Hi, we keep hearing the same thing from robotics courses and university labs: they like cheap hobby servos, but they can't see or change what the electronics do. I'd like us to make a standard-size servo with its control board left exposed at the back, so students can probe it and load their own code. It takes power and I2C over one four-wire lead, 4.8 to 6 V, and it should know its angle as soon as it's switched on. Think 50,000 a year, and a cheap product: cost matters a lot.

On 4.8 V I want 0.54 N m at stall and 60 degrees in 0.2 s unloaded, and it should hold 0.18 N m steadily, roughly 1 kg on the outer hole of the arm. Students will jam it on 6 V, so the output has to take 0.69 N m. Driven travel is 180 degrees, and bad code mustn't let it run more than 10 degrees past either end. Less than 2 degrees of free play at the arm, please. Keep it under 40 g, and under 48 mm from the arm's outer face to the highest thing on the board.

It has to drop into existing frames: a 41 x 20.5 mm opening, four 4.4 mm grommet holes on 49 x 10 mm, the shaft 10 mm from the lead end, and the usual 25-tooth, 5.9 mm spline. Supply an arm that takes 1.3 mm pushrod wire and one 2 mm ball-link bolt. Our accessory back cover should still fit, with four long screws on 35.2 x 15.2 mm through 2 mm holes. Indoor use, no water, lead-free. We assemble, solder and test here. Outside we can use moulders, die casters, stampers, turners, gear cutters, sinterers, spring makers, board assemblers and catalogue dealers.

## Design

**What the brief comes down to**

The worst load is a jam on 6 V: 0.69 N m at the shaft. On an arm hole 17.1 mm out that is 0.69 / 0.0171 = 40 N, and on the innermost, at 7.5 mm, 92 N. The frame opening limits the case to about 40 x 20 mm, so every gear must turn inside roughly 18 mm. The exposed board must leave room for the accessory cover's four corner screws.

**Fitting motor, gears and board into one small case**

1. **Three layers.** Gears lie at the horn end, motor and angle sensor side by side behind them, and the board across the open back. A board along the side would not pass the 41 x 20.5 mm opening. The case is 40.2 x 20.2 mm.

2. **Motor and ratio.** A size 030 brushed motor, 15.5 x 12 x 18.6 mm, fits between the walls. It runs at 12,800 rpm on 4.8 V and gives 2.67 mN m at stall through the bridge and lead.
   - Speed allows at most 12,800 / 50 = 256 : 1.
   - Torque needs at least 0.54 / (0.00267 x 0.8) = 253 : 1, taking 80 % efficiency.
   - The train gives 5.3 x 4.6 x 3.6 x 2.9 = 254.5 : 1.

3. **Four stages, not three.** Three stages need 6.3 : 1 each. A 63-tooth wheel 17.3 mm across has module 0.27, against the 0.56 of our last stage. Its teeth would see about 130 MPa at equal width, and nearly 100 even with the height saved given to them. Conditioned glass-filled nylon breaks at about 110. With four stages the largest reductions come first, where torque is small, and the coarse teeth come last.

4. **A folded train.** The four centre distances add up to 39.8 mm, but motor and output are only 20.6 mm apart. So the first and third gears share a centre pin, and the second turns on a short pin almost in line with the motor. The second gear is hollow and covers a hood over the motor pinion, which also carries the short pin.

**Teeth that survive a jam**

5. **Tooth load.** At 0.69 N m the last mesh carries 0.69 / 0.00812 = 85 N tangentially on teeth 4.55 mm wide. I estimate 65 MPa at the roots of the last two stages, without a notch factor. Metal gears would be stronger, but heavier and dearer.

6. **Gear materials.** Output and second gears are PA6-GF30, and the third is PBT-GF30, so unlike plastics meet. The first gear is acetal, for low friction at 2,400 rpm. The motor pinion is brass: only about 0.5 mm is left between bore and tooth root, and plastic that thin would relax on a press fit. The brass is C69300, with at most 0.1 % lead; the common C360 machines faster but holds about 3 %.

7. **Pins.** The last mesh pushes on the centre pin with 90 N. As a point load in the middle of its 10.4 mm span, that gives 90 x 10.4 / 4 = 234 N mm, or about 700 MPa in a 1.5 mm pin. The mesh before it adds 37 N near the pin's outer end, which brings this to nearly 800. It must be hardened.

8. **The first mesh.** At module 0.3 its contact ratio is 1.34, and it falls to 1.0 if the centres open by 0.11 mm. The motor seat, centre-pin hole and first gear's bore therefore carry size bands, and the two seats position zones.

**An output shaft that is also the sensor's coupling**

9. **Ball bearings.** They are 6 x 10 x 2.5 mm in the cover and 5 x 9 x 2.5 mm inside the output gear, 8.9 mm apart between centres. With the pushrod on the innermost hole the upper one sees 92 x 15.75 / 8.9 = 163 N from the pushrod and 22 from the mesh, 185 in all; the lower one sees up to 140. A 5 x 8 mm bearing is usually rated at about 90 N static, and repeated jams could dent its races; the 5 x 9 is rated at about 165. The hub round it is 10.8 mm across. Even if only its 0.8 mm walls on either side held the load, they would see 140 / (2 x 0.8 x 2.5) = 35 MPa. Even on the outermost hole, plain bushes at a friction of 0.2 would cost about 0.2 x (49 x 3 + 99 x 2.5) = 79 N mm, over a tenth of the torque.

10. **Angle sensor.** A potentiometer behind the output reads the angle at power-up. A sensor on the motor would lose count when switched off. Its shaft passes through the hollow boss of the lower bearing into a flatted socket. The can floats 0.1 mm all round until the gear has centred it; then one screw clamps it.

11. **End stops.** A lug on the output gear meets two walls in the cover at 97 degrees each way, 7 beyond the driven range. Contact lies between radii of 5.2 and 7.2 mm, so the force is 0.69 / 0.0062 = 111 N.

**A board you can reach**

12. **Fixing.** The board, 18 x 33.9 x 0.8 mm, lies on four ribs and is soldered to the motor's two tabs. Screws would need more bosses, and the corners belong to the case screws. It carries the controller, a 5 V regulator and a full bridge, on a supply sized for 2.4 A; the motor stalls at 1.12 A on 6 V.

13. **Wires.** Four 24 AWG wires leave through a notch in the end wall, with silicone over their ends. Three looped sensor wires let the board lift. No wire crosses the moving joint.

**Making 50,000 a year**

- **Case, cover, horn:** injection moulded in PA6-GF30, with draft, cold runners and edge gates. The case walls are 1.2 mm, the cover's 0.95 mm.
- **Four plastic gears:** injection moulded through hot tips. The three loose ones have gate wells clear of bores and thrust faces. Core pins are lapped after the first shots to give 0.05 mm running clearance.
- **Motor pinion:** turned and drilled from brass rod, hobbed and tumbled.
- **Board:** two-layer FR4, etched, placed and reflowed.
- **Bought:** motor, potentiometer, bearings, pins, screws, wire, lead-free solder and silicone.

**Assembly**

1. Press the pinion on the motor, put the motor in from the back and drive its two screws from the gear side.
2. Press in the centre pin and slip in the short pin.
3. Fit the first gear, then the second.
4. Press the lower bearing into the output gear by its outer ring, and slip both on the deck boss, lug midway.
5. Fit the third gear and grease the train.
6. Press the upper bearing into the cover by its outer ring, and press the cover on.
7. Insert the sensor, let it centre, and drive its screw.
8. Solder lead and sensor wires to the board, add silicone and program it.
9. Lay the board on its ribs and solder the motor tabs.
10. Push on the horn and drive its screw.

For service the horn comes off first, then the cover with its bearing. The board lifts once two joints are unsoldered.

**Check against the brief**

- **0.54 N m at stall:** missed once the fuse called for below is in. 0.00267 x 254 x 0.8 = 0.54 leaves no margin, and each 0.1 ohm in the fuse takes about 2 %, which the motor must make up. To be tested.
- **60 degrees in 0.2 s:** missed. 12,800 / 254 gives 302 degrees/s before gear drag, which will take more than the 2 to spare. The motor needs a faster winding with no less stall torque; it will draw more current and may stall above 0.69 N m on 6 V, so the jam loads must be worked out again for it. To be tested.
- **0.18 N m steadily:** a third of stall; motor heating to be tested.
- **0.69 N m:** to be tested. In a jam the upper bearing carries up to 185 N, within its usual static rating of about 218, and the lower one 140, within about 165. Among the gears the acetal pinion is the tightest, at about 52 MPa against a yield near 65. The program we load must cut the motor after one second of stall, since it then makes 1.12² x 5 = 6 W. Students' code may leave that out and let the motor burn someone, so protection from burns is missed until a resettable fuse in the motor's supply does it too. The fuse must pass the running current and trip at the stall current, so it has to be chosen together with the motor. Its tripping is to be tested.
- **180 degrees, at most 10 beyond each end:** met by geometry, with stops 7 degrees beyond; hard impacts to be tested.
- **Play under 2 degrees:** about 0.6 from the teeth and up to 1.5 with all bore clearances, by estimate. To be tested.
- **Angle at switch-on, I2C and power on four wires:** met. The potentiometer covers 220 degrees and the stops allow 194; two wires are for supply and two for I2C.
- **Probing and own code:** the board lies open, but the model shows no test points or programming pads. The board's layout must provide them.
- **Under 40 g:** about 35 g by estimate; to be weighed.
- **Under 48 mm:** the board's face is at 41.0 mm and the tab joints at 42.2. Met if no component stands 7 mm or more above the board.
- **Frame, shaft position, spline and cover screws:** met as drawn, but the fit in the opening is too tight to rely on. The blend under the flanges ends at 40.95 mm, and moulding tolerance can use up the 0.05 mm left in the 41 mm opening, so the blend must be made smaller. Whether the accessory cover clears the board's parts has to be checked on its drawing.
- **Pushrods and ball link:** met, with 1.4 mm holes and one of 2.0, a close fit on the bolt.
- **Indoor:** met; there are no seals.
- **Lead-free:** not settled yet. The motor pinion's brass holds at most 0.1 % lead and the solder none, but the potentiometer's brass shaft and the motor's brass tabs have to be checked for lead.
- **Cost:** not costed; parts, moulds and assembly need pricing at 50,000 a year before release.

Weak spots still open:

- Without the accessory cover's screws, twelve crush ribs alone hold the case to the flanged cover. The pull-off force is to be tested; if it is too low, case screws must come with the servo.
- If every tolerance of the first mesh adds up, its centres open by about 0.25 mm, over twice what it forgives. Centre distances need sampling on the first shots, and the mould's seats must be corrected until the widest opens by less than 0.11 mm. At the top of its size band the centre-pin hole no longer grips, and the pin is only shut in by the cover.
- The board hangs on two solder joints, and a hard pull on the lead reaches them. The lead needs an anchor on the case, which isn't in the model yet.

The model that follows still has the slower motor and the larger flange blend, and no fuse, lead anchor or test and programming pads. Please don't release it until all of these and the open checks above are settled.

design.py (build123d, millimetres) builds the pieces and their assembly, and ends with product, the parts list, where each made piece names the folder of its shop programs. Its other words: bodies: what moves as one, the first standing still; joins: how the copies of a body hold; joints: a tree, each at 0 in the pose drawn; stops: copies that meet at the end of a range; couples: gears, screws, belts and cables; cables: drawn only; order: each copy with the way it comes from, and how far; show: about six seconds of the product at work; stands: false if it is held, hung or bolted down; mounted: what a wall, door or bench holds; in_place: wound, tied or threaded where it sits; yearly: how many are made in a year; spec: the ratings, loads, sizes and flows of such a product; drives: what moves each axis; tools: tool points with their payload; tolerances: datums, sizes and fits that matter, by piece. Part 1 of 2:

FILE: design.py
import math

from build123d import *


# Middle case, open at the board; z = 0 is its seam with the gear cover
CASE_L, CASE_W, CASE_H = 40.2, 20.2, 20.3
CASE_WALL, CASE_CORNER, SEAM_EDGE, DRAFT, ROOT_BLEND = 1.2, 1.2, 0.15, 0.5, 0.3
SEAM_L, SEAM_W = (size - 2 * CASE_H * math.tan(math.radians(DRAFT)) for size in (CASE_L, CASE_W))
SEAM_Z = 19.2  # the seam above the horn's face
DECK_SINK, DECK_T = 0.8, 1.4  # the gear deck lies behind the seam
DECK_BACK = DECK_SINK + DECK_T
RIM_LEDGE, RIM_LIP_H = 0.6, 0.7
POST_X, POST_Y, POST_R, POST_H, POST_HOLE = 7.6, 17.6, 1.9, 1.5, 2.0
LEAD_NOTCH_W, LEAD_NOTCH_H = 6.6, 1.2
LIP_H, LIP_T, LIP_PLAY, LIP_GAP = 1.3, 0.9, 0.1, 4.4  # it locates the cover
CRUSH_D, CRUSH_TIGHT, CRUSH_X, CRUSH_Y = 0.8, 0.04, 4.4, (7.0, 14.4)  # crush ribs on the lip
RIB_T, CRADLE_H = 0.9, 4.0
BOARD_RIB_X, BOARD_RIB_Y, BOARD_RIB_T = 8.0, (-12.6, 6.4), 0.8  # the board's seat

# Gear train: module, pinion teeth, wheel teeth, pinion shift, wheel shift, pinion tip, wheel tip, foot of the wheel's flank, backlash in modules
STAGE_1 = (0.3, 10, 53, 0.4, -0.4, 3.82, 16.2, 15.3, 0.3)
STAGE_2 = (0.34, 10, 46, 0.5, -0.26, 4.34, 16.2, 15.1, 0.15)
STAGE_3 = (0.42, 10, 36, 0.2, -0.34, 5.2, 15.5, 14.36, 0.1)
STAGE_4 = (0.56, 10, 29, 0.4, 0.04, 7.1, 17.3, 15.56, 0.1)
PRESSURE_ANGLE, THINNING = 20, 0.03  # a pinion's teeth are so many modules thin; its wheel gives the rest of the backlash
MIDDLE_CENTRES, LAST_CENTRES = 9.6, 11.15  # with the shifts
OUTPUT_Y = 10.1
CENTRE_Y = OUTPUT_Y - LAST_CENTRES
MOTOR_Y = CENTRE_Y - STAGE_1[0] * (STAGE_1[1] + STAGE_1[2]) / 2
SHORT_Y = CENTRE_Y - MIDDLE_CENTRES
TRAVEL, OVERTRAVEL = 90, 7  # degrees each way from the middle; from there on to the end stop
STALL_TORQUE, HIGHEST_STALL = 0.54, 0.69  # N m at 4.8 V and at 6 V

# Levels in the gearbox, from the seam toward the horn
END_PLAY, OUTPUT_PLAY = 0.1, 0.1  # at each end of a stack of loose gears; in all on the output
FACE_GAP = 0.4  # between wheels that overlap; 0.2 is left when both use up their end play
PINION_AT, PINION_L, PINION_BORE, PINION_LEAD = -0.85, 1.5, 1.45, 0.2
GEAR_1_AT, GEAR_1_FACE = -0.55, 0.8
GEAR_2_AT, GEAR_2_FACE = GEAR_1_AT + GEAR_1_FACE + FACE_GAP + END_PLAY, 1.1
GEAR_3_AT, GEAR_3_FACE, GEAR_TOP = GEAR_2_AT + GEAR_2_FACE + FACE_GAP, 2.5, 9.7
GEAR_1_L, GEAR_2_L, GEAR_3_L = GEAR_3_AT - END_PLAY / 2 - GEAR_1_AT, GEAR_TOP - GEAR_2_AT, GEAR_TOP - GEAR_3_AT
THRUST_PAD = GEAR_1_AT - END_PLAY / 2
HOOD_D, HOOD_ROOM, HOOD_H, HOOD_TOP, GEAR_ROOM = 7.0, 1.0, 2.2, 3.5, 0.15
BELL_D, BELL_BORE, BELL_DEPTH, BELL_ROOF, STEM_D = 10.0, 7.8, HOOD_TOP + END_PLAY - GEAR_2_AT, 1.3, 5.3

# Gear pins: diameter, length, level of the deck end
CENTRE_PIN, SHORT_PIN = (1.5, 16, -4.8), (1.2, 10, 1.5)
PIN_BOSS_D, PIN_ROOM, BORE_LEAD = 3.8, 0.1, 0.3
# Fits on the diameter; the moulds' core pins and seats are lapped to them after the first shots
PIN_TIGHT, SLIP_FIT, BORE_PLAY, MOTOR_PLAY = 0.015, 0.01, 0.05, 0.04
BORE_BAND, MOTOR_SEAT_BAND, PIN_ZONE, MOTOR_SEAT_ZONE = 0.062, 0.075, 0.1, 0.125  # bands of size and position for the first mesh
GATE_R, BELL_GATE_R = 3.2, 4.9  # the gears' gates lie in wells, clear of bores and thrust faces
GATES, GATE_WELL_D, GATE_WELL_DEPTH = 3, 1.4, 0.35

# Output bearings: bore, outside, width; outer rings are pressed between crush ribs, inner rings slip on
UPPER_BEARING, UPPER_AT = (6, 10, 2.5), 10.0  # MR106
LOWER_BEARING, LOWER_AT = (5, 9, 2.5), 1.1  # MR95
SEAT_PLAY, SEAT_TIGHT, SEAT_RIBS, RING_RELIEF = 0.06, 0.05, 8, 0.2

# Output gear; its levels count from the seam too
OUTPUT_AT, OUTPUT_FACE, OUTPUT_HUB_D = GEAR_3_AT, GEAR_3_L - GEAR_3_FACE - FACE_GAP, 10.8
OUTPUT_RIM_D, OUTPUT_WEB = 12.4, 1.6
SHOULDER_D, LOWER_SHOULDER_D = 6.4, 5.6
LUG_W, LUG_R, LUG_H = 2.4, 7.2, 2.4
SPLINE_TEETH, SPLINE_D, SPLINE_ROOT = 25, 5.9, 5.4  # standard 25T servo spline
SPLINE_AT, SHAFT_END = 13.4, 16.6
PILOT_D, PILOT_DEPTH, SOCKET_DEPTH = 2.2, 7.7, 3.2
SOCKET_RIB_PITCH = 1.5  # two crush ribs on the socket's flat keep the sensor free of play

# Gear cover; z = 0 is its rim
COVER_H, COVER_WALL, ROOF_T, ROOF_EDGE = 11.8, 0.95, 1.1, 0.5
ROOF_LOW, ROOF_KNEE_Y, ROOF_END_Y, ROOF_END = 7.3, -0.5, 15.3, 9.6
HUMP_H, HUMP_W, HUMP_FRONT_Y, HUMP_BACK_Y = 12.6, 16.4, -13.4, -2.2
HUMP_FOOT_W, HUMP_FOOT_Y = 17.8, -16.2
LABEL_RIM, FIELD_W, FIELD_Y, RECESS = 0.8, 16.4, (0.4, 14.6), 0.15
TOWER_D, TOWER_H, TOWER_HOLE = 12.6, 13.4, 6.6
CAP_D, CAP_H, CAP_DIMPLE = 6.6, 12.3, 4.2
FLANGE_L, FLANGE_AT, FLANGE_T, FLANGE_CORNER, FLANGE_ROOT, FLANGE_BLEND = 53.8, 2.7, 2.4, 1.2, 0.7, 0.5
MOUNT_L, MOUNT_W, MOUNT_HOLE, MOUNT_SLOT = 49, 10, 4.4, 2.4  # standard servo hole pattern
EJECTOR_Y, EJECTOR_D = 22.3, 2.4
COVER_POST_R, COVER_PILOT = 1.7, 1.6
STOP_T, GUSSET_X, GUSSET = 1.3, 6.6, (0.9, 3.4)  # the end stops and the gussets behind them
COVER_PILOT_DEPTHS = (6.4, 9.0)  # at the motor end and at the lead end

# Horn; z = 0 is its face
HORN_T, HORN_ROOT, HORN_TIP_R, HORN_TURN = 2.2, 4.1, 2.4, -2
HORN_ARMS = ((19.6, 7.8, 3.1), (19.0, 7.5, 3.0))  # across and along the case: reach, first hole, pitch
HORN_HOLES, HORN_HOLE, HORN_WIDE_HOLE = 4, 1.4, 2.0
HORN_HUB_D, HORN_HUB_H, SPLINE_TIGHT = 9.0, 5.5, 0.01
HORN_WELL_D, HORN_WELL_DEPTH, HORN_SCREW_HOLE = 5.6, 1.7, 2.8
HORN_GROOVE, HORN_GROOVE_DEPTH, HORN_RIBS, HORN_RIB_T = (7.1, 8.9), 0.9, 8, 0.6

# Motor, size 030, set aslant; z = 0 is its front
MOTOR_D, MOTOR_FLATS, MOTOR_TURN = 15.5, 12.0, -15
MOTOR_L, MOTOR_CAP_L = 18.6, 2.0
MOTOR_BOSS_D, MOTOR_NOSE_H, MOTOR_TAIL_H = 4.8, 1.2, 0.6
MOTOR_SHAFT_D, MOTOR_SHAFT_L, MOTOR_SCREW_R = 1.5, 2.8, 5.5
MOTOR_TABS, MOTOR_TAB = ((-5.0, 0.5), (5.0, 0.5)), (0.3, 1.4, 3.6)

# Potentiometer; z = 0 is its front
POT_D, POT_H, POT_EDGE, POT_KEY_W = 13.0, 4.6, 0.3, 2.0
POT_SEAT_H, POT_FLOAT, KEY_WEDGE = 3.0, 0.1, 5  # it floats until the output gear has centred it; its key wedges in the slot
POT_SHAFT_D, POT_FLAT, POT_SHAFT_L, POT_FLAT_L = 3.0, 2.2, 9.0, 3.2
POT_SCREW_R, POT_SCREW_TURN, POT_BOSS_D, POT_PILOT = 8.3, -55, 4.6, 1.75
POT_BOSS_H = POT_H - 0.05  # a little short, so that the screw's head bears on the can
POT_LUG_Y, POT_LUG = 4.0, (1.2, 0.3, 2.0)
POT_WIRE_D, POT_WIRE_BEND, POT_LOOP_Y = 0.8, 2.7, 3.0
POT_WIRES = ("#c01c2c plastic", "yellow plastic", "black plastic")

# Screws: thread, length, head diameter, head height
HORN_SCREW = (2.6, 8, 4.6, 1.6)
POT_SCREW = (2.0, 5, 6.0, 1.4)
MOTOR_SCREW = (1.6, 3, 3.0, 1.0)  # ISO 7046
MOTOR_SCREW_SINK, MOTOR_SCREW_BELOW = 3.6, 0.1  # ISO 15065 countersink, and so much deeper

# Controller board; z = 0 is its hidden face
BOARD_W, BOARD_Y, BOARD_T = 18.0, (-14.6, 19.3), 0.8
BOARD_Z = SEAM_Z + CASE_H + RIM_LIP_H
BOARD_PLAY, BOARD_NOTCH_Y, BOARD_BOSS_HOLE = 0.15, 16.2, 5.3
TAB_SLOTS, TAB_SLOT = ((-4.9, -8.8), (4.8, -11.2)), (1.3, 3.6)
PAD_PITCH, LEAD_PAD_Y, POT_LEG_Y, LEG_HOLE = 2.6, 14.5, 11.3, 0.9
LEG_X = [(k - 1) * PAD_PITCH for k in range(3)]
LEAD_X = [(k - 1.5) * PAD_PITCH for k in range(4)]
LEAD_PAD, LEAD_SOLDER_H = (1.6, 2.0), 0.2
TAB_BEAD, LEG_BEAD = (2.2, 1.2), (1.5, 0.9)  # solder joints: diameter, height

# Lead: four loosely twisted wires; stations (y, z), and each wire's offset (x, z) at them
WIRE_D = 1.3
RELIEF_W, RELIEF_Y, RELIEF_T, LEAD_FAN = 10.2, (13.2, 16.1), 2.0, 7  # silicone over the wire ends
LEAD_PATH = [(20, 40.0), (29, 40.6), (42, 44.6), (58, 45.0), (76, 41.6), (100, 37.5)]
WIRES = {
    "white plastic": [(-2.0, 0), (-1.7, 0.9), (-1.3, 0.8), (-1.3, 0.9), (-1.3, 0.7), (-1.3, 0.6)],
    "#c01c2c plastic": [(-0.7, 0), (-0.7, -0.1), (0.7, -0.9), (0.3, 0.5), (0.1, 0.5), (0.1, 0.4)],
    "black plastic": [(0.7, 0), (0.8, -0.8), (-0.7, -0.6), (-0.7, -0.5), (-0.6, -0.8), (0.0, -1.0)],
    "#24448c plastic": [(2.0, 0), (0.7, 0.8), (0.3, 0.5), (1.3, -0.6), (1.2, -0.5), (1.3, -0.3)],
}

CORNERS = [(sx, sy) for sx in (-1, 1) for sy in (-1, 1)]
ON_BASE = (Align.CENTER, Align.CENTER, Align.MIN)
HANGING = (Align.CENTER, Align.CENTER, Align.MAX)


def polar(radius, degrees):
    return radius * math.cos(math.radians(degrees)), radius * math.sin(math.radians(degrees))


def level(z):
    return Plane.XY.offset(z)


def disc(diameter, z, x=0.0, y=0.0):
    with BuildSketch(level(z)) as sketch:
        with Locations((x, y)):
            Circle(diameter / 2)
    return sketch.sketch


def panel(width, y0, y1, corner, z):
    with BuildSketch(level(z)) as sketch:
        with Locations((0, (y0 + y1) / 2)):
            RectangleRounded(width, y1 - y0, corner)
    return sketch.sketch


def root_of(builder, diameter, z):
    """The circle where a round boss or pocket meets the face at z."""
    circles = builder.edges().filter_by(GeomType.CIRCLE).filter_by_position(Axis.Z, z - 0.01, z + 0.01)
    return circles.filter_by(lambda edge: edge.is_closed and abs(2 * edge.radius - diameter) < 0.3)


def involute_teeth(module, teeth, shift, thinning, tip, foot, first, z):
    """A spur gear's outline, with a tooth at the angle first: involute from the diameter foot to the tip, and fully rounded roots."""
    alpha = math.radians(PRESSURE_ANGLE)
    base = module * teeth / 2 * math.cos(alpha)
    on_base = (math.pi / 2 + 2 * shift * math.tan(alpha) - thinning) / teeth + math.tan(alpha) - alpha
    start, end = (math.sqrt(max(d / 2 / base, 1) ** 2 - 1) for d in (foot, tip))
    rolls = [start + (end - start) * share for share in (0, 0.4, 0.6, 0.8, 1)]
    flank = [(base * math.hypot(1, roll), math.degrees(on_base - roll + math.atan(roll))) for roll in rolls]
    pitch, slope = 360 / teeth, math.atan(start)
    gap = math.radians(pitch / 2 - flank[0][1])
    root = flank[0][0] * (math.cos(slope) - math.sin(gap)) / math.cos(slope + gap)
    with BuildSketch(level(z)) as sketch:
        with BuildLine():
            for k in range(teeth):
                at = first + k * pitch
                rise = [polar(r, at - a) for r, a in flank]
                fall = [polar(r, at + a) for r, a in flank]
                Spline(*rise)
                Line(rise[-1], fall[-1])
                Spline(*fall)
                ThreePointArc(fall[0], polar(root, at + pitch / 2), polar(flank[0][0], at + pitch - flank[0][1]))
        make_face()
    return sketch.sketch


def pinion_teeth(stage, z):
    module, teeth, _, shift, _, tip, _, _, _ = stage
    return involute_teeth(module, teeth, shift, THINNING, tip, 0, 90, z)


def wheel_teeth(stage, z):
    module, _, teeth, _, shift, _, tip, foot, backlash = stage
    return involute_teeth(module, teeth, shift, backlash - THINNING, tip, foot, 180 / teeth - 90, z)


def spline_teeth(z, tight=0.0, first=90):
    pitch = 360 / SPLINE_TEETH
    flanks = ((SPLINE_ROOT, -0.4), (SPLINE_D, -0.1), (SPLINE_D, 0.1), (SPLINE_ROOT, 0.4))
    with BuildSketch(level(z)) as sketch:
        Polygon(*[polar(d / 2 - tight, first + (k + at) * pitch) for k in range(SPLINE_TEETH) for d, at in flanks], align=None)
    return sketch.sketch


def flatted(diameter, across, z):
    with BuildSketch(level(z)) as sketch:
        Circle(diameter / 2)
        with Locations((0, across - diameter / 2)):
            Rectangle(diameter, diameter, align=(Align.CENTER, Align.MIN), mode=Mode.SUBTRACT)
    return sketch.sketch


def bearing_seat(outside, z, y=0.0):
    """The seat of an outer ring, with its crush ribs."""
    with BuildSketch(level(z)) as sketch:
        with Locations((0, y)):
            Circle((outside + SEAT_PLAY) / 2)
            with PolarLocations((outside - SEAT_TIGHT + CRUSH_D) / 2, SEAT_RIBS, 180 / SEAT_RIBS):
                Circle(CRUSH_D / 2, mode=Mode.SUBTRACT)
    return sketch.sketch


def room_outline(width, length, post, z, grow=0.0, corner=0.4):
    """The inside of a case half, between its four corner posts."""
    with BuildSketch(level(z)) as sketch:
        Rectangle(width + 2 * grow, length + 2 * grow)
        with Locations([(sx * (POST_X + post), sy * (POST_Y + post)) for sx, sy in CORNERS]):
            RectangleRounded(4 * post - 2 * grow, 4 * post - 2 * grow, post - grow, mode=Mode.SUBTRACT)
        on_walls = [v for v in sketch.vertices() if max(abs(v.X) - width / 2, abs(v.Y) - length / 2) > grow - 0.01]
        fillet(on_walls, max(corner + grow, 0.2))
    return sketch.sketch


def cover_room(z, grow=0.0):
    return room_outline(SEAM_W - 2 * COVER_WALL, SEAM_L - 2 * COVER_WALL, COVER_POST_R, z, grow)


def motor_outline(z, grow=0.0):
    with BuildSketch(level(z)) as sketch:
        Circle(MOTOR_D / 2 + grow)
        Rectangle(2 * MOTOR_D, MOTOR_FLATS + 2 * grow, mode=Mode.INTERSECT)
        fillet(sketch.vertices().filter_by(lambda v: abs(v.Y) > 1), 1.0)
    return sketch.sketch


def hood_outline(diameter, y, z):
    """A circle over the motor, cut back where the first gear passes."""
    with BuildSketch(level(z)) as sketch:
        with Locations((0, y)):
            Circle(diameter / 2)
        with Locations((0, CENTRE_Y)):
            Circle(STAGE_1[6] / 2 + GEAR_ROOM, mode=Mode.SUBTRACT)
    return sketch.sketch


MOTOR_PLACE = Location((0, MOTOR_Y, 0), (0, 0, MOTOR_TURN))
MOTOR_SCREWS = [(x, MOTOR_Y + y) for x, y in (polar(r, MOTOR_TURN) for r in (-MOTOR_SCREW_R, MOTOR_SCREW_R))]
POT_SCREW_X, POT_SCREW_Y = polar(POT_SCREW_R, POT_SCREW_TURN)[0], OUTPUT_Y + polar(POT_SCREW_R, POT_SCREW_TURN)[1]
POSTS = [(sx * POST_X, sy * POST_Y) for sx, sy in CORNERS]
POST_TOP = CASE_H + POST_H


def lead_notch(reach):
    """The wires' way out through the end wall."""
    floor, top = CASE_H - LEAD_NOTCH_H, POST_TOP
    with BuildSketch(Plane.XZ.offset(-POST_Y)) as sketch:
        with Locations((0, floor)):
            Trapezoid(LEAD_NOTCH_W + 0.4, top - floor, 85, rotation=180, align=(Align.CENTER, Align.MAX))
        fillet(sketch.vertices().group_by(Axis.Y)[0], 0.5)
    return extrude(sketch.sketch, reach, dir=(0, 1, 0), mode=Mode.PRIVATE)


def crush_rib():
    with BuildPart() as rib:
        extrude(disc(CRUSH_D, 0), 0.1 - LIP_H)
        chamfer(rib.edges().group_by(Axis.Z)[0], 0.25)
    return rib.part


def make_middle_case():
    inner_w, inner_l = CASE_W - 2 * CASE_WALL, CASE_L - 2 * CASE_WALL
    with BuildPart() as case:
        # Box, with the lip and the posts that take the bottom cover
        extrude(panel(CASE_W, -CASE_L / 2, CASE_L / 2, CASE_CORNER, CASE_H), -CASE_H, taper=DRAFT)
        chamfer(case.edges().group_by(Axis.Z)[0], SEAM_EDGE)
        extrude(panel(CASE_W - 2 * RIM_LEDGE, RIM_LEDGE - CASE_L / 2, CASE_L / 2 - RIM_LEDGE, CASE_CORNER, CASE_H), POST_H)
        with Locations((0, 0, CASE_H + RIM_LIP_H)):
            Box(CASE_W, 2 * (POST_Y - POST_R), POST_H, align=ON_BASE, mode=Mode.SUBTRACT)
            Box(2 * (POST_X - POST_R), CASE_L, POST_H, align=ON_BASE, mode=Mode.SUBTRACT)
        mouth = room_outline(inner_w, inner_l, POST_R, CASE_H, corner=2 * ROOT_BLEND)
        extrude(mouth, POST_H, mode=Mode.SUBTRACT)
        extrude(mouth, DECK_BACK - CASE_H, taper=DRAFT, mode=Mode.SUBTRACT)
        fillet(case.edges().filter_by_position(Axis.Z, DECK_BACK - 0.01, DECK_BACK + 0.01), ROOT_BLEND)
        add(lead_notch(POST_H + POST_R), mode=Mode.SUBTRACT)

        # Four ribs on the long walls carry the board
        with BuildSketch(level(CASE_H + RIM_LIP_H)):
            with Locations([(way * (BOARD_RIB_X + (inner_w / 2 + 0.3 - BOARD_RIB_X) / 2), y) for way in (-1, 1) for y in BOARD_RIB_Y]):
                Rectangle(inner_w / 2 + 0.3 - BOARD_RIB_X, BOARD_RIB_T)
        extrude(amount=DECK_BACK - CASE_H - RIM_LIP_H, taper=-DRAFT)

        # Motor cradle: a cross rib on one flat and two short ribs on the other
        with BuildSketch(level(DECK_BACK)):
            with Locations(MOTOR_PLACE * Pos(0, MOTOR_FLATS / 2 + 0.1)):
                Rectangle(2 * CASE_W, RIB_T, align=(Align.CENTER, Align.MIN))
            with Locations((-3.6, MOTOR_Y - MOTOR_D / 2), (-0.6, MOTOR_Y - MOTOR_D / 2)):
                Rectangle(RIB_T, MOTOR_D / 2)
            with Locations(MOTOR_PLACE):
                Rectangle(MOTOR_D, MOTOR_FLATS + 0.2, mode=Mode.SUBTRACT)
            Rectangle(inner_w, inner_l, mode=Mode.INTERSECT)
        extrude(amount=CRADLE_H, taper=DRAFT)
        extrude(disc(PIN_BOSS_D + 0.8, DECK_BACK, y=CENTRE_Y), -CENTRE_PIN[2] + 1 - DECK_BACK, taper=DRAFT)

        # Potentiometer seat with its key slot and screw boss
        extrude(disc(POT_D + 2 * (POT_FLOAT + RIB_T), DECK_BACK, y=OUTPUT_Y), POT_SEAT_H, taper=DRAFT)
        extrude(disc(POT_BOSS_D, DECK_BACK, POT_SCREW_X, POT_SCREW_Y), POT_BOSS_H, taper=DRAFT)
        extrude(disc(POT_D + 2 * POT_FLOAT, DECK_BACK, y=OUTPUT_Y), POT_H, taper=-DRAFT, mode=Mode.SUBTRACT)
        with BuildSketch(Plane.XZ.offset(-OUTPUT_Y - POT_D / 2)):
            mouth_w = POT_KEY_W - 2 * CRUSH_TIGHT + 2 * (POT_SEAT_H - POT_EDGE) * math.tan(math.radians(KEY_WEDGE))
            with Locations((0, DECK_BACK)):
                Trapezoid(mouth_w, POT_SEAT_H, 90 - KEY_WEDGE, rotation=180, align=(Align.CENTER, Align.MAX))
        extrude(amount=1.2, both=True, mode=Mode.SUBTRACT)
        extrude(disc(POT_PILOT, DECK_BACK + POT_BOSS_H, POT_SCREW_X, POT_SCREW_Y), -POT_BOSS_H - DECK_BACK, taper=DRAFT, mode=Mode.SUBTRACT)

        # Gear side: the lip round the sunk deck, cut back where the first two wheels pass
        extrude(cover_room(0, -LIP_PLAY), -LIP_H)
        chamfer(case.edges().group_by(Axis.Z)[0], 0.2)
        extrude(cover_room(DECK_SINK, -LIP_PLAY - LIP_T), -DECK_SINK - LIP_H, mode=Mode.SUBTRACT)
        rib_x, rib_y = (size / 2 - COVER_WALL + CRUSH_TIGHT - CRUSH_D / 2 for size in (SEAM_W, SEAM_L))
        spots = [(rib_x, y) for y in CRUSH_Y] + [(CRUSH_X, rib_y)]
        with Locations([(sx * x, sy * y) for sx, sy in CORNERS for x, y in spots]):
            add(crush_rib())
        extrude(disc(STAGE_1[6] + 2 * GEAR_ROOM + 0.1, DECK_SINK, y=CENTRE_Y), -DECK_SINK - LIP_H, mode=Mode.SUBTRACT)
        with Locations((0, CENTRE_Y, 0)):
            Box(CASE_W, LIP_GAP, LIP_H, align=HANGING, mode=Mode.SUBTRACT)
        with BuildSketch(level(FACE_GAP - GEAR_2_AT)):
            with Locations((0, SHORT_Y)):
                Circle(STAGE_2[6] / 2 + GEAR_ROOM + 0.05)
                Rectangle(2 * (CRUSH_X - CRUSH_D), STAGE_2[6], align=(Align.CENTER, Align.MAX))
                Rectangle(2 * POST_X, POST_Y + SHORT_Y, align=(Align.CENTER, Align.MAX))
                Rectangle(CASE_W, LIP_GAP)
        extrude(amount=-LIP_H, mode=Mode.SUBTRACT)

        # Bearing boss with its ribs, thrust pad, and the hood over the pinion
        with Locations((0, OUTPUT_Y, DECK_SINK)):
            Box(SEAM_W - 2 * COVER_WALL - LIP_T, RIB_T, LIP_H, align=HANGING)
        extrude(disc(LOWER_SHOULDER_D, DECK_SINK, y=OUTPUT_Y), -DECK_SINK - LOWER_AT, taper=1)
        extrude(disc(LOWER_BEARING[0] - SLIP_FIT, -LOWER_AT, y=OUTPUT_Y), 0.1 - LOWER_BEARING[2])
        chamfer(case.edges().group_by(Axis.Z)[0], 0.3)
        extrude(disc(PIN_BOSS_D, DECK_SINK, y=CENTRE_Y), -DECK_SINK - THRUST_PAD)
        extrude(hood_outline(HOOD_D, MOTOR_Y, DECK_SINK), -DECK_SINK - HOOD_H)
        extrude(hood_outline(PIN_BOSS_D + 0.6, SHORT_Y, -HOOD_H), HOOD_H - HOOD_TOP)
        extrude(disc(MOTOR_BOSS_D + MOTOR_PLAY, DECK_BACK, y=MOTOR_Y), -DECK_BACK - HOOD_ROOM, taper=DRAFT, mode=Mode.SUBTRACT)

        # Holes: pins with their lead-ins, sensor shaft, motor screws, case screws
        for y, (d, _, floor), fit, top in ((CENTRE_Y, CENTRE_PIN, -PIN_TIGHT, THRUST_PAD), (SHORT_Y, SHORT_PIN, SLIP_FIT, HOOD_TOP)):
            extrude(disc(d + fit, -floor, y=y), floor - top, mode=Mode.SUBTRACT)
            extrude(disc(d + BORE_LEAD, -top, y=y), BORE_LEAD, taper=30, mode=Mode.SUBTRACT)
        extrude(disc(POT_SHAFT_D + 0.35, DECK_BACK, y=OUTPUT_Y), -DECK_BACK - LOWER_AT - LOWER_BEARING[2], taper=DRAFT, mode=Mode.SUBTRACT)
        with Locations([Location((x, y, DECK_SINK), (180, 0, 0)) for x, y in MOTOR_SCREWS]):
            CounterSinkHole(MOTOR_SCREW[0] / 2 + 0.1, MOTOR_SCREW_SINK / 2 + MOTOR_SCREW_BELOW, DECK_T, counter_sink_angle=90)
        for x, y in POSTS:
            for way in (-1, 1):
                extrude(disc(POST_HOLE, POST_TOP / 2, x, y), way * POST_TOP / 2, taper=-DRAFT, mode=Mode.SUBTRACT)
    return case.part


def roof_side(drop):
    """The cover from the side: a long slope over the motor, a flat, and a short slope behind the shaft."""
    end = SEAM_L / 2
    with BuildSketch(Plane.YZ) as sketch:
        Polygon((-end, 0), (end, 0), (end, ROOF_END - drop), (ROOF_END_Y, COVER_H - drop),
                (ROOF_KNEE_Y, COVER_H - drop), (-end, ROOF_LOW - drop), align=None)
        fillet(sketch.vertices().group_by(Axis.Y)[-1], 6)
    return sketch.sketch


def hump_sections(wall):
    return [panel(HUMP_FOOT_W - 2 * wall, HUMP_FOOT_Y + 1.2 * wall, HUMP_BACK_Y + 0.8 - wall, 0.6, ROOF_LOW),
            panel(HUMP_W - 2 * wall + 0.3 * bool(wall), HUMP_FRONT_Y + 0.6 * wall, HUMP_BACK_Y - wall, 0.6, HUMP_H - wall - RECESS * bool(wall))]


def flange_outline(z):
    with BuildSketch(level(z)) as sketch:
        RectangleRounded(SEAM_W - 2 * FLANGE_AT * math.tan(math.radians(DRAFT)), FLANGE_L, FLANGE_CORNER)
    return sketch.sketch


def flange_roots(z, radius, way):
    """The blends between the flanges' faces at z, which look along way, and the end walls."""
    with BuildSketch(Plane.YZ) as sketch:
        with Locations((0, z + way * radius / 2)):
            Rectangle(SEAM_L + 2 * radius - 0.3, radius)
        with Locations([(end * (SEAM_L / 2 + radius - 0.08), z + way * (radius + 0.01)) for end in (-1, 1)]):
            Circle(radius, mode=Mode.SUBTRACT)
    return sketch.sketch


def end_stops(z):
    """Two walls, each with a gusset, that the lug meets beyond the ends of its travel."""
    with BuildSketch(level(z)) as sketch:
        with Locations(Location((0, OUTPUT_Y), -OVERTRAVEL) * Pos(0, -LUG_W / 2)):
            with Locations((SHOULDER_D / 2, 0)):
                Rectangle(SEAM_W / 2, STOP_T, align=(Align.MIN, Align.MAX))
            with Locations((GUSSET_X, 0)):
                Rectangle(*GUSSET, align=(Align.CENTER, Align.MAX))
        mirror(about=Plane.YZ)
    return sketch.sketch


def make_gear_cover():
    with BuildPart() as room:
        extrude(cover_room(0), COVER_H)
        draft(room.faces().filter_by(Plane.XY, reverse=True), Plane.XY, DRAFT)
        extrude(roof_side(ROOF_T), SEAM_W, both=True, mode=Mode.INTERSECT)
        loft(hump_sections(ROOF_T))
        # Pin sockets, bearing seat and the two end stops stand into it
        for y in (CENTRE_Y, SHORT_Y):
            extrude(disc(PIN_BOSS_D, GEAR_TOP + END_PLAY, y=y), 3, mode=Mode.SUBTRACT)
        extrude(disc(TOWER_D, UPPER_AT, y=OUTPUT_Y), 3, mode=Mode.SUBTRACT)
        extrude(end_stops(OUTPUT_AT + OUTPUT_FACE + FACE_GAP), COVER_H, dir=(0, 0, 1), mode=Mode.SUBTRACT)
        extrude(disc(UPPER_BEARING[1] + 0.4, 0, y=OUTPUT_Y), UPPER_AT)
        extrude(disc(STAGE_3[6] + FACE_GAP, 0, y=CENTRE_Y) - disc(PIN_BOSS_D + 0.2, 0, y=CENTRE_Y), UPPER_AT)

    with BuildPart() as cover:
        # Shell with its sloped roof, gear hump, shaft tower and the cap over the centre pin
        extrude(panel(SEAM_W, -SEAM_L / 2, SEAM_L / 2, CASE_CORNER - 0.2, 0), COVER_H, taper=DRAFT)
        extrude(roof_side(0), SEAM_W, both=True, mode=Mode.INTERSECT)
        roof = cover.edges().filter_by(lambda e: e.bounding_box().min.Z > ROOF_LOW - 1)
        fillet(roof.filter_by(lambda e: max(abs(e.center().X) - SEAM_W / 2, abs(e.center().Y) - SEAM_L / 2) > -1), ROOF_EDGE)
        extrude(panel(FIELD_W, *FIELD_Y, 0.8, COVER_H), -RECESS, mode=Mode.SUBTRACT)
        extrude(disc(CAP_D, COVER_H - ROOF_T, y=CENTRE_Y), CAP_H - COVER_H + ROOF_T, taper=2)
        fillet(cover.edges().group_by(Axis.Z)[-1], 0.2)
        extrude(disc(CAP_DIMPLE, CAP_H, y=CENTRE_Y), -2 * RECESS, taper=30, mode=Mode.SUBTRACT)
        hump = loft(hump_sections(0), mode=Mode.PRIVATE)
        add(hump.fillet(0.4, hump.edges().group_by(Axis.Z)[-1]))
        extrude(panel(HUMP_W - 2 * LABEL_RIM, HUMP_FRONT_Y + LABEL_RIM, HUMP_BACK_Y - LABEL_RIM, 0.4, HUMP_H), -RECESS, mode=Mode.SUBTRACT)
        extrude(disc(TOWER_D, COVER_H - ROOF_T, y=OUTPUT_Y), TOWER_H - COVER_H + ROOF_T, taper=2)
        fillet(cover.edges().group_by(Axis.Z)[-1], ROOF_EDGE)

        # Flanges with four open holes
        flange = extrude(flange_outline(FLANGE_AT), FLANGE_T, taper=DRAFT, mode=Mode.PRIVATE)
        add(flange.fillet(0.3, flange.edges().group_by(Axis.Z)[-1]))
        for z, radius, way in ((FLANGE_AT, FLANGE_ROOT, -1), (FLANGE_AT + FLANGE_T, FLANGE_BLEND, 1)):
            extrude(flange_roots(z, radius, way), SEAM_W / 2 - CASE_CORNER, both=True)
        with BuildSketch(level(FLANGE_AT)):
            with GridLocations(MOUNT_W, MOUNT_L, 2, 2):
                Circle(MOUNT_HOLE / 2)
            with GridLocations(MOUNT_W, FLANGE_L, 2, 2):
                Rectangle(MOUNT_SLOT, FLANGE_L - MOUNT_L)
        extrude(amount=FLANGE_T, mode=Mode.SUBTRACT)
        for y in (-EJECTOR_Y, EJECTOR_Y):
            extrude(disc(EJECTOR_D, FLANGE_AT, y=y), 0.1, mode=Mode.SUBTRACT)

        # Inside
        add(room.part, mode=Mode.SUBTRACT)
        _, outside, width = UPPER_BEARING
        extrude(bearing_seat(outside, UPPER_AT, OUTPUT_Y), width, mode=Mode.SUBTRACT)
        extrude(disc(outside + 0.3, UPPER_AT, y=OUTPUT_Y), 0.4, taper=30, mode=Mode.SUBTRACT)
        extrude(disc(outside - 1.2, UPPER_AT + width, y=OUTPUT_Y), RING_RELIEF / 2, mode=Mode.SUBTRACT)
        extrude(disc(TOWER_HOLE, UPPER_AT, y=OUTPUT_Y), TOWER_H, mode=Mode.SUBTRACT)
        for y, (d, length, start) in ((CENTRE_Y, CENTRE_PIN), (SHORT_Y, SHORT_PIN)):
            extrude(disc(d + SLIP_FIT, GEAR_TOP, y=y), start + length + PIN_ROOM - GEAR_TOP, mode=Mode.SUBTRACT)
            extrude(disc(d + 0.6, GEAR_TOP, y=y), 0.35, taper=45, mode=Mode.SUBTRACT)
        for x, y in POSTS:
            extrude(disc(COVER_PILOT + 0.1, 0, x, y), COVER_PILOT_DEPTHS[y > 0], taper=DRAFT, mode=Mode.SUBTRACT)
    return cover.part


def make_horn():
    with BuildPart() as horn:
        with BuildSketch() as cross:
            with BuildLine():
                for k in range(4):
                    tip = HORN_ARMS[k % 2][0] - HORN_TIP_R
                    lean = math.degrees(math.atan2(HORN_ROOT - HORN_TIP_R, tip - HORN_ROOT))
                    dx, dy = polar(HORN_TIP_R, 90 - lean)
                    a, b, c, d, e = (Vector(p).rotate(Axis.Z, 90 * k) for p in (
                        (HORN_ROOT, -HORN_ROOT), (tip + dx, -dy), (tip + HORN_TIP_R, 0), (tip + dx, dy), (HORN_ROOT, HORN_ROOT)))
                    Line(a, b)
                    ThreePointArc(b, c, d)
                    Line(d, e)
            make_face()
            fillet(cross.vertices().sort_by_distance((0, 0, 0))[:4], 2.0)
        extrude(amount=HORN_T)
        fillet(horn.edges().group_by(Axis.Z)[0], 0.3)
        extrude(disc(HORN_HUB_D, HORN_T), HORN_HUB_H - HORN_T, taper=1)
        fillet(root_of(horn, HORN_HUB_D, HORN_T), ROOT_BLEND)
        # Spline socket, a push fit
        extrude(spline_teeth(HORN_HUB_H, SPLINE_TIGHT, 90 - HORN_TURN), SEAM_Z - SHAFT_END - HORN_HUB_H, mode=Mode.SUBTRACT)
        extrude(disc(SPLINE_D + 0.4, HORN_HUB_H), -0.45, taper=45, mode=Mode.SUBTRACT)
        # Screw well, and the ribbed groove round it
        extrude(disc(HORN_WELL_D, 0), HORN_WELL_DEPTH, taper=1, mode=Mode.SUBTRACT)
        extrude(disc(HORN_SCREW_HOLE, 0), HORN_HUB_H, mode=Mode.SUBTRACT)
        with BuildSketch():
            Circle(HORN_GROOVE[1] / 2)
            Circle(HORN_GROOVE[0] / 2, mode=Mode.SUBTRACT)
            with PolarLocations(sum(HORN_GROOVE) / 4, HORN_RIBS):
                Rectangle(2, HORN_RIB_T, mode=Mode.SUBTRACT)
        extrude(amount=HORN_GROOVE_DEPTH, mode=Mode.SUBTRACT)
        # Linkage holes; the outer one of one short arm is wider
        with BuildSketch():
            for k in range(4):
                _, first, pitch = HORN_ARMS[k % 2]
                with Locations([polar(first + n * pitch, 90 * k) for n in range(HORN_HOLES)]):
                    Circle(HORN_HOLE / 2)
            with Locations((0, -HORN_ARMS[1][1] - (HORN_HOLES - 1) * HORN_ARMS[1][2])):
                Circle(HORN_WIDE_HOLE / 2)
        extrude(amount=HORN_T, mode=Mode.SUBTRACT)
    return horn.part


def make_motor_pinion():
    with BuildPart() as pinion:
        with BuildSketch(Plane.XZ) as blank:
            with Locations((PINION_BORE / 2, 0)):
                Rectangle((STAGE_1[5] - PINION_BORE) / 2 + 0.01, PINION_L, align=(Align.MIN, Align.MIN))
            # Lead-ins for the shaft at one end and for the mesh at the other
            corners = blank.vertices().sort_by_distance((0, 0, 0))
            chamfer([corners[0], corners[-1]], PINION_LEAD)
        revolve(axis=Axis.Z)
        extrude(pinion_teeth(STAGE_1, 0), PINION_L, mode=Mode.INTERSECT)
    return pinion.part


def gear_bore(pin, z0, z1):
    """The running bore, with a lead-in at z0, where the pin enters."""
    r = (pin[0] + BORE_PLAY) / 2
    with BuildSketch(Plane.XZ) as sketch:
        Polygon((0, z0), (r + BORE_LEAD / 2, z0), (r, z0 + BORE_LEAD), (r, z1), (0, z1), align=None)
    return sketch.sketch


def gate_wells(radius, z):
    with BuildSketch(level(z)) as sketch:
        with PolarLocations(radius, GATES):
            Circle(GATE_WELL_D / 2)
    return sketch.sketch


def make_first_gear():
    with BuildPart() as gear:
        extrude(wheel_teeth(STAGE_1, 0), GEAR_1_FACE)
        extrude(pinion_teeth(STAGE_2, GEAR_1_FACE), GEAR_1_L - GEAR_1_FACE)
        revolve(gear_bore(CENTRE_PIN, 0, GEAR_1_L), Axis.Z, mode=Mode.SUBTRACT)
        extrude(gate_wells(GATE_R, 0), GATE_WELL_DEPTH, taper=30, mode=Mode.SUBTRACT)
    return gear.part


def make_second_gear():
    bell, stem = BELL_DEPTH + BELL_ROOF, GEAR_2_L - GEAR_3_FACE - FACE_GAP
    with BuildPart() as gear:
        extrude(wheel_teeth(STAGE_2, 0), GEAR_2_FACE)
        # The bell covers the hood over the motor pinion
        extrude(disc(BELL_D, GEAR_2_FACE), bell - GEAR_2_FACE, taper=1)
        fillet(gear.edges().group_by(Axis.Z)[-1], 0.8)
        extrude(disc(BELL_BORE, 0), BELL_DEPTH, taper=1, mode=Mode.SUBTRACT)
        # The stem lengthens the bore and backs the pinion's teeth
        extrude(disc(STEM_D + 0.1, bell), stem - bell, taper=1)
        fillet(root_of(gear, BELL_D, GEAR_2_FACE) + root_of(gear, BELL_BORE, BELL_DEPTH) + root_of(gear, STEM_D, bell), ROOT_BLEND)
        extrude(pinion_teeth(STAGE_3, stem), GEAR_2_L - stem)
        revolve(gear_bore(SHORT_PIN, BELL_DEPTH, GEAR_2_L), Axis.Z, mode=Mode.SUBTRACT)
        extrude(gate_wells(BELL_GATE_R, 0), GATE_WELL_DEPTH, taper=30, mode=Mode.SUBTRACT)
    return gear.part


def make_third_gear():
    with BuildPart() as gear:
        extrude(pinion_teeth(STAGE_4, 0), GEAR_3_L - GEAR_3_FACE)
        extrude(wheel_teeth(STAGE_3, GEAR_3_L - GEAR_3_FACE), GEAR_3_FACE)
        revolve(gear_bore(CENTRE_PIN, 0, GEAR_3_L), Axis.Z, mode=Mode.SUBTRACT)
        extrude(gate_wells(GATE_R, GEAR_3_L), -GATE_WELL_DEPTH, taper=30, mode=Mode.SUBTRACT)
    return gear.part


def make_output_gear():
    """z = 0 is the end of its hub."""
    teeth, back, journal, spline, end = (h - LOWER_AT for h in (OUTPUT_AT, OUTPUT_AT + OUTPUT_FACE, UPPER_AT - OUTPUT_PLAY, SPLINE_AT, SHAFT_END))
    _, outside, width = LOWER_BEARING
    with BuildPart() as gear:
        # Toothed rim, cored out round the hub
        extrude(wheel_teeth(STAGE_4, teeth), OUTPUT_FACE)
        extrude(disc(OUTPUT_RIM_D, teeth), OUTPUT_FACE - OUTPUT_WEB, taper=1, mode=Mode.SUBTRACT)
        extrude(disc(OUTPUT_HUB_D, back - OUTPUT_WEB), OUTPUT_WEB - back, taper=1)
        fillet(root_of(gear, OUTPUT_RIM_D, back - OUTPUT_WEB) + root_of(gear, OUTPUT_HUB_D, back - OUTPUT_WEB), ROOT_BLEND)
        # Shoulder, stop lug, journal and spline
        extrude(disc(SHOULDER_D, back), journal - back)
        fillet(root_of(gear, SHOULDER_D, back), ROOT_BLEND)
        with Locations((0, 0, back)):
            Box(LUG_W, LUG_R, LUG_H, align=(Align.CENTER, Align.MIN, Align.MIN))
        extrude(disc(UPPER_BEARING[0] - SLIP_FIT, journal), spline - journal - 0.6)
        extrude(disc(UPPER_BEARING[0] - SLIP_FIT, spline - 0.6), 0.6, taper=2)
        splined = extrude(spline_teeth(spline), end - spline, mode=Mode.PRIVATE)
        add(splined & extrude(disc(SPLINE_ROOT - 0.1, end), spline - end, taper=-45, mode=Mode.PRIVATE))
        # Seat of the lower bearing, socket for the sensor shaft, pilot for the horn screw
        extrude(bearing_seat(outside, 0), width, mode=Mode.SUBTRACT)
        extrude(disc(outside + 0.3, 0), 0.4, taper=30, mode=Mode.SUBTRACT)
        extrude(disc(outside - 1.0, width), RING_RELIEF, mode=Mode.SUBTRACT)
        with BuildSketch(level(width + RING_RELIEF)):
            add(flatted(POT_SHAFT_D + 0.04, POT_FLAT + 0.14, 0))
            with Locations((0, POT_FLAT - POT_SHAFT_D / 2 - CRUSH_TIGHT + CRUSH_D / 2)):
                with GridLocations(SOCKET_RIB_PITCH, 0, 2, 1):
                    Circle(CRUSH_D / 2, mode=Mode.SUBTRACT)
        extrude(amount=SOCKET_DEPTH, mode=Mode.SUBTRACT)
        extrude(disc(PILOT_D + 0.05, end), -PILOT_DEPTH, taper=DRAFT, mode=Mode.SUBTRACT)
    return gear.part


def board_outline():
    with BuildSketch() as sketch:
        with Locations((0, BOARD_Y[0])):
            Rectangle(BOARD_W, BOARD_Y[1] - BOARD_Y[0], align=(Align.CENTER, Align.MIN))
        with Locations([(sx * (POST_X + POST_R), POST_Y + POST_R) for sx in (-1, 1)]):
            RectangleRounded(4 * POST_R + 2 * BOARD_PLAY, 4 * POST_R + 2 * BOARD_PLAY, POST_R + BOARD_PLAY, mode=Mode.SUBTRACT)
        with Locations((0, BOARD_Y[1])):
            RectangleRounded(LEAD_NOTCH_W, 2 * (BOARD_Y[1] - BOARD_NOTCH_Y), 1.0, mode=Mode.SUBTRACT)
        with Locations((0, MOTOR_Y)):
            Circle(BOARD_BOSS_HOLE / 2, mode=Mode.SUBTRACT)
    return sketch.sketch


def make_controller_board():
    with BuildPart() as board:
        extrude(board_outline(), BOARD_T)
        with BuildSketch():
            with Locations(*TAB_SLOTS):
                SlotOverall(TAB_SLOT[1], TAB_SLOT[0], rotation=90)
            with Locations([(x, POT_LEG_Y) for x in LEG_X], [(x, LEAD_PAD_Y) for x in LEAD_X]):
                Circle(LEG_HOLE / 2)
        extrude(amount=BOARD_T, mode=Mode.SUBTRACT)
    return board.part


def make_motor_can():
    with BuildPart() as can:
        extrude(motor_outline(0), MOTOR_L - MOTOR_CAP_L)
        fillet(can.edges().group_by(Axis.Z)[0], 0.6)
        extrude(disc(MOTOR_BOSS_D, 0), -MOTOR_NOSE_H)
        chamfer(can.edges().group_by(Axis.Z)[0], 0.3)
        extrude(disc(MOTOR_SHAFT_D + 0.04, -MOTOR_NOSE_H), MOTOR_L, mode=Mode.SUBTRACT)
        for x in (-MOTOR_SCREW_R, MOTOR_SCREW_R):
            extrude(disc(MOTOR_SCREW[0], 0, x), 2.5, mode=Mode.SUBTRACT)
    return can.part


def make_motor_end_cap():
    with BuildPart() as cap:
        extrude(motor_outline(0, -0.2), MOTOR_CAP_L)
        chamfer(cap.edges().group_by(Axis.Z)[-1], 0.25)
        with PolarLocations(MOTOR_D / 2, 2, -28):
            Box(2.4, 2.0, 2 * MOTOR_CAP_L, mode=Mode.SUBTRACT)
        extrude(disc(MOTOR_BOSS_D, MOTOR_CAP_L), MOTOR_TAIL_H)
        fillet(cap.edges().group_by(Axis.Z)[-1], 0.2)
        extrude(disc(0.6, MOTOR_CAP_L + MOTOR_TAIL_H, -0.5, -0.7), -0.5, mode=Mode.SUBTRACT)
        with Locations(*MOTOR_TABS):
            Box(*MOTOR_TAB, align=ON_BASE, mode=Mode.SUBTRACT)
    return cap.part


def make_motor_terminal():
    with BuildPart() as terminal:
        Box(*MOTOR_TAB, align=ON_BASE)
        fillet(terminal.edges().filter_by(Axis.X).group_by(Axis.Z)[-1], 0.4)
    return terminal.part


def solder_bead(diameter, height):
    with BuildSketch(Plane.XZ) as sketch:
        Ellipse(diameter / 2, height)
        Rectangle(diameter, height, align=(Align.MIN, Align.MIN), mode=Mode.INTERSECT)
    return sketch.sketch


def make_terminal_solder():
    with BuildPart() as joint:
        revolve(solder_bead(*TAB_BEAD), Axis.Z)
        with Locations((0, 0, SEAM_Z + DECK_BACK + MOTOR_L - MOTOR_CAP_L - BOARD_Z - BOARD_T)):
            add(make_motor_terminal(), mode=Mode.SUBTRACT)
    return joint.part


def make_leg_solder():
    """It fills the plated hole; the wire's stripped end inside it is left out"""
    with BuildPart() as joint:
        revolve(solder_bead(*LEG_BEAD), Axis.Z)
        extrude(disc(LEG_HOLE - 0.04, 0), -BOARD_T)
    return joint.part


def make_lead_solder():
    """It fills the plated hole; the wire's stripped end inside it is left out"""
    with BuildPart() as joint:
        extrude(panel(LEAD_PAD[0], -LEAD_PAD[1] / 2, LEAD_PAD[1] / 2, 0.2, 0), LEAD_SOLDER_H)
        fillet(joint.edges().group_by(Axis.Z)[-1], 0.15)
        extrude(disc(LEG_HOLE - 0.04, 0), -BOARD_T)
    return joint.part


def make_motor_shaft():
    with BuildPart() as shaft:
        extrude(disc(MOTOR_SHAFT_D, -MOTOR_SHAFT_L), MOTOR_SHAFT_L + MOTOR_L - MOTOR_CAP_L - 0.1)
        chamfer(shaft.edges().group_by(Axis.Z)[0], 0.15)
    return shaft.part


def make_potentiometer():
    with BuildPart() as pot:
        extrude(disc(POT_D, 0), POT_H)
        chamfer(pot.edges().group_by(Axis.Z)[0], POT_EDGE)
        with Locations((0, POT_D / 2, POT_EDGE)):
            Box(POT_KEY_W, 1.6, POT_H - POT_EDGE, align=ON_BASE)
        extrude(disc(POT_SHAFT_D + 0.04, 0), POT_H - 1, mode=Mode.SUBTRACT)
        with Locations([(x, POT_LUG_Y, POT_H) for x in LEG_X]):
            Box(*POT_LUG, align=ON_BASE)
    return pot.part


def make_potentiometer_shaft():
    with BuildPart() as shaft:
        extrude(flatted(POT_SHAFT_D, POT_FLAT, -POT_SHAFT_L), POT_FLAT_L)
        chamfer(shaft.edges().group_by(Axis.Z)[0], 0.3)
        extrude(disc(POT_SHAFT_D, POT_FLAT_L - POT_SHAFT_L), POT_SHAFT_L - POT_FLAT_L + POT_H - 1.05)
    return shaft.part


def make_ring(bearing, outer):
    """One ring of a ball bearing; the outer one carries the balls"""
    bore, outside, width = bearing
    step = (outside - bore) / 4
    with BuildPart() as ring:
        with BuildSketch(Plane.XZ) as section:
            x0, x1 = (outside / 2 - step * 0.6, outside / 2) if outer else (bore / 2, bore / 2 + step * 0.6)
            Polygon((x0, 0), (x1, 0), (x1, width), (x0, width), align=None)
            chamfer(section.vertices().group_by(Axis.X)[-1 if outer else 0], 0.08)
            if outer:
                x2 = bore / 2 + step * 0.6 + 0.02
                Polygon((x2, 0.2), (x0, 0.2), (x0, width - 0.2), (x2, width - 0.2), align=None)
        revolve(axis=Axis.Z)
    return ring.part


def make_pin(d, length):
    with BuildPart() as pin:
        extrude(disc(d, 0), length)
        chamfer(pin.edges().filter_by(GeomType.CIRCLE), 0.15)
    return pin.part


def cross_recess(across, z):
    with BuildPart() as recess:
        with Locations((0, 0, z)):
            Box(across, across / 4.5, across / 2, align=HANGING)
            Box(across / 4.5, across, across / 2, align=HANGING)
            Cone(across / 6, across / 2, across / 2, align=HANGING, mode=Mode.INTERSECT)
    return recess.part


def make_pan_screw(d, length, head, height):
    with BuildPart() as screw:
        extrude(disc(head, 0), height)
        fillet(screw.edges().group_by(Axis.Z)[-1], height / 2)
        extrude(disc(d, 0), -length)
        chamfer(screw.edges().group_by(Axis.Z)[0], d / 5)
        add(cross_recess(1.1 * d, height), mode=Mode.SUBTRACT)
    return screw.part


def make_countersunk_screw(d, length, head, height):
    with BuildPart() as screw:
        rim = height - (head - d) / 2
        extrude(disc(head, 0), -rim)
        with Locations((0, 0, -rim)):
            Cone(d / 2, head / 2, height - rim, align=HANGING)
        extrude(disc(d, 0), -length)
        chamfer(screw.edges().group_by(Axis.Z)[0], 0.2)
        add(cross_recess(d, 0), mode=Mode.SUBTRACT)
    return screw.part


def wire_end(x):
    """Where a wire's stripped end turns up through its plated hole, and where the wire leaves the silicone; z = 0 is the board's hidden face."""
    return [Vector(x * (1 - (y - LEAD_PAD_Y) / LEAD_FAN), y, -WIRE_D / 2) for y in (LEAD_PAD_Y, RELIEF_Y[1])]

def make_lead_strain_relief():
    with BuildPart() as relief:
        extrude(panel(RELIEF_W, *RELIEF_Y, 0.6, 0), -RELIEF_T)
        fillet(relief.edges().group_by(Axis.Z)[0], 0.4)
        for x in LEAD_X:
            pad, out = wire_end(x)
            with Locations(Plane(pad, z_dir=out - pad).offset(-0.3)):
                Cylinder(WIRE_D / 2 + 0.03, 2 * (out - pad).length, align=ON_BASE, mode=Mode.SUBTRACT)
    return relief.part


def wire_run(k, offsets):
    """One wire, from its pad under the board toward the bus master."""
    points = [point + (0, 0, BOARD_Z) for point in wire_end(LEAD_X[k])]
    points += [Vector(dx, y, z + dz) for (y, z), (dx, dz) in zip(LEAD_PATH, offsets)]
    ways = 2 * [points[1] - points[0]] + [b - a for a, b in zip(points[1:], [*points[3:], points[-1]])]
    return [["case", list(point), list(way.normalized())] for point, way in zip(points, ways)]


def sensor_wire(x):
    """One wire from its lug to its hole in the board, with a loop that lets the board be lifted out."""
    r, lug_y, lug_z = POT_WIRE_BEND, OUTPUT_Y + POT_LUG_Y, SEAM_Z + DECK_BACK + POT_H + POT_LUG[2]
    up, back, on = (0, 1), (-1, 0), (1, 0)
    stations = [(lug_y, lug_z, up), (lug_y - r, lug_z + r, back), (POT_LOOP_Y, lug_z + r, back), (POT_LOOP_Y - r, lug_z + 2 * r, up),
                (POT_LOOP_Y, lug_z + 3 * r, on), (POT_LEG_Y - r, lug_z + 3 * r, on), (POT_LEG_Y, lug_z + 4 * r, up), (POT_LEG_Y, BOARD_Z, up)]
    return [["case", [x, y, z], [0, *way]] for y, z, way in stations]


def in_gearbox(y, h):
    """A place on a gear axis, h from the seam, with the piece's z toward the horn."""
    return Location((0, y, SEAM_Z - h), (0, 180, 0))


if __name__ == "__main__":
    behind_deck = SEAM_Z + DECK_BACK
    motor = Pos(0, 0, behind_deck) * MOTOR_PLACE
    on_board = Pos(0, 0, BOARD_Z + BOARD_T)
    motor_screw = make_countersunk_screw(*MOTOR_SCREW)
    assembly = Compound(children=[
        Location((0, 0, SEAM_Z)) * make_middle_case(),  # Middle case-1
        in_gearbox(0, 0) * make_gear_cover(),  # Gear cover-1
        Location((0, OUTPUT_Y, 0), (0, 0, HORN_TURN)) * make_horn(),  # Horn-1
        Location((0, OUTPUT_Y, HORN_WELL_DEPTH), (0, 180, 0)) * make_pan_screw(*HORN_SCREW),  # Horn screw-1
        in_gearbox(OUTPUT_Y, LOWER_AT) * make_output_gear(),  # Output gear-1
        in_gearbox(CENTRE_Y, GEAR_3_AT) * make_third_gear(),  # Third gear-1
        in_gearbox(SHORT_Y, GEAR_2_AT) * make_second_gear(),  # Second gear-1
        in_gearbox(CENTRE_Y, GEAR_1_AT) * make_first_gear(),  # First gear-1
        in_gearbox(MOTOR_Y, PINION_AT) * make_motor_pinion(),  # Motor pinion-1
        in_gearbox(CENTRE_Y, CENTRE_PIN[2]) * make_pin(*CENTRE_PIN[:2]),  # Centre pin-1
        in_gearbox(SHORT_Y, SHORT_PIN[2]) * make_pin(*SHORT_PIN[:2]),  # Short pin-1
        in_gearbox(OUTPUT_Y, UPPER_AT) * make_ring(UPPER_BEARING, False),  # Upper bearing inner ring-1
        in_gearbox(OUTPUT_Y, UPPER_AT) * make_ring(UPPER_BEARING, True),  # Upper bearing outer ring-1
        in_gearbox(OUTPUT_Y, LOWER_AT) * make_ring(LOWER_BEARING, False),  # Lower bearing inner ring-1
        in_gearbox(OUTPUT_Y, LOWER_AT) * make_ring(LOWER_BEARING, True),  # Lower bearing outer ring-1
        motor * make_motor_can(),  # Motor can-1
        motor * Pos(0, 0, MOTOR_L - MOTOR_CAP_L) * make_motor_end_cap(),  # Motor end cap-1
        *[motor * Pos(x, y, MOTOR_L - MOTOR_CAP_L) * make_motor_terminal() for x, y in MOTOR_TABS],  # Motor terminal
        motor * make_motor_shaft(),  # Motor shaft-1
        *[Location((x, y, SEAM_Z + DECK_SINK + MOTOR_SCREW_BELOW), (0, 180, 0)) * motor_screw for x, y in MOTOR_SCREWS],  # Motor screw
        Location((0, OUTPUT_Y, behind_deck)) * make_potentiometer(),  # Potentiometer-1
        Location((0, OUTPUT_Y, behind_deck)) * make_potentiometer_shaft(),  # Potentiometer shaft-1
        Location((POT_SCREW_X, POT_SCREW_Y, behind_deck + POT_H)) * make_pan_screw(*POT_SCREW),  # Potentiometer screw-1
        Location((0, 0, BOARD_Z)) * make_controller_board(),  # Controller board-1
        *[on_board * MOTOR_PLACE * Pos(x, y) * make_terminal_solder() for x, y in MOTOR_TABS],  # Terminal solder
        *[on_board * Pos(x, POT_LEG_Y) * make_leg_solder() for x in LEG_X],  # Leg solder
        *[on_board * Pos(x, LEAD_PAD_Y) * make_lead_solder() for x in LEAD_X],  # Lead solder
        Location((0, 0, BOARD_Z)) * make_lead_strain_relief(),  # Lead strain relief-1
    ])

MOTOR = "brushed DC motor 030, 4.8 V, 12800 rpm at 0.08 A, 5 ohm, stall 2.9 mN m at 0.96 A, knurled shaft 1.5"
POTENTIOMETER = "servo potentiometer 13 mm, 5k linear, 220 deg, flatted shaft 3, solder lugs"
UPPER = "ball bearing MR106 6 x 10 x 2.5"
LOWER = "ball bearing MR95 5 x 9 x 2.5"
SOLDER = {name: [f"{name}-{k + 1}" for k in range(count)]
          for name, count in (("Terminal solder", 2), ("Leg solder", len(LEG_X)), ("Lead solder", len(LEAD_X)))}
OUTER_HOLE = [HORN_ARMS[0][1] + (HORN_HOLES - 1) * HORN_ARMS[0][2], OUTPUT_Y, HORN_T / 2]
PIN_SEAT, MOTOR_SEAT = ([0, y - d / 2, DECK_BACK - DECK_T / 2] for y, d in ((CENTRE_Y, CENTRE_PIN[0]), (MOTOR_Y, MOTOR_BOSS_D)))
UP, DOWN = [0, 0, 1], [0, 0, -1]


def forming(d, length, pitch):
    return [{"male": True, "d": d, "pitch": -pitch, "from": [0, 0, 0], "to": [0, 0, -length]}]


def hinge(name, moves, y, **more):
    return {"name": name, "type": "hinge", "on": "case", "moves": moves, "at": [0, y, SEAM_Z - GEAR_3_AT], "axis": UP, **more}


product = {
    "name": "Standard servo with an open I2C controller board",
    "yearly": 50000,
    "pieces": {
        "Middle case": {"folder": "middle_case", "material": "PA6-GF30", "finish": "#232221 plastic"},
        "Gear cover": {"folder": "gear_cover", "material": "PA6-GF30", "finish": "#232221 plastic"},
        "Horn": {"folder": "horn", "material": "PA6-GF30", "finish": "#161616 plastic"},
        "Output gear": {"folder": "output_gear", "material": "PA6-GF30", "finish": "#efe9dc plastic"},
        "Third gear": {"folder": "third_gear", "material": "PBT-GF30", "finish": "white plastic"},
        "Second gear": {"folder": "second_gear", "material": "PA6-GF30", "finish": "#efe9dc plastic"},
        "First gear": {"folder": "first_gear", "material": "acetal (POM)", "finish": "white plastic"},
        "Motor pinion": {"folder": "motor_pinion", "material": "brass C69300", "finish": "brass"},
        "Controller board": {"folder": "controller_board", "material": "FR4", "finish": "#b3182a plastic"},
        "Centre pin": {"bought": "hardened dowel pin 1.5 m6 x 16, steel, ISO 8734", "material": "steel", "finish": "steel"},
        "Short pin": {"bought": "hardened and ground gear pin 1.2 h6 x 10, steel", "material": "steel", "finish": "steel"},
        "Upper bearing inner ring": {"bought": UPPER, "material": "steel", "finish": "steel", "grams": 0.2},
        "Upper bearing outer ring": {"bought": UPPER, "material": "steel", "finish": "steel", "grams": 0.45},
        "Lower bearing inner ring": {"bought": LOWER, "material": "steel", "finish": "steel", "grams": 0.17},
        "Lower bearing outer ring": {"bought": LOWER, "material": "steel", "finish": "steel", "grams": 0.33},
        "Motor can": {"bought": MOTOR, "material": "steel", "finish": "zinc steel", "grams": 11.0,
                      "threads": [{"male": False, "d": MOTOR_SCREW[0], "pitch": 0.35, "from": [x, 0, 0], "to": [x, 0, 2.5]}
                                  for x in (-MOTOR_SCREW_R, MOTOR_SCREW_R)]},
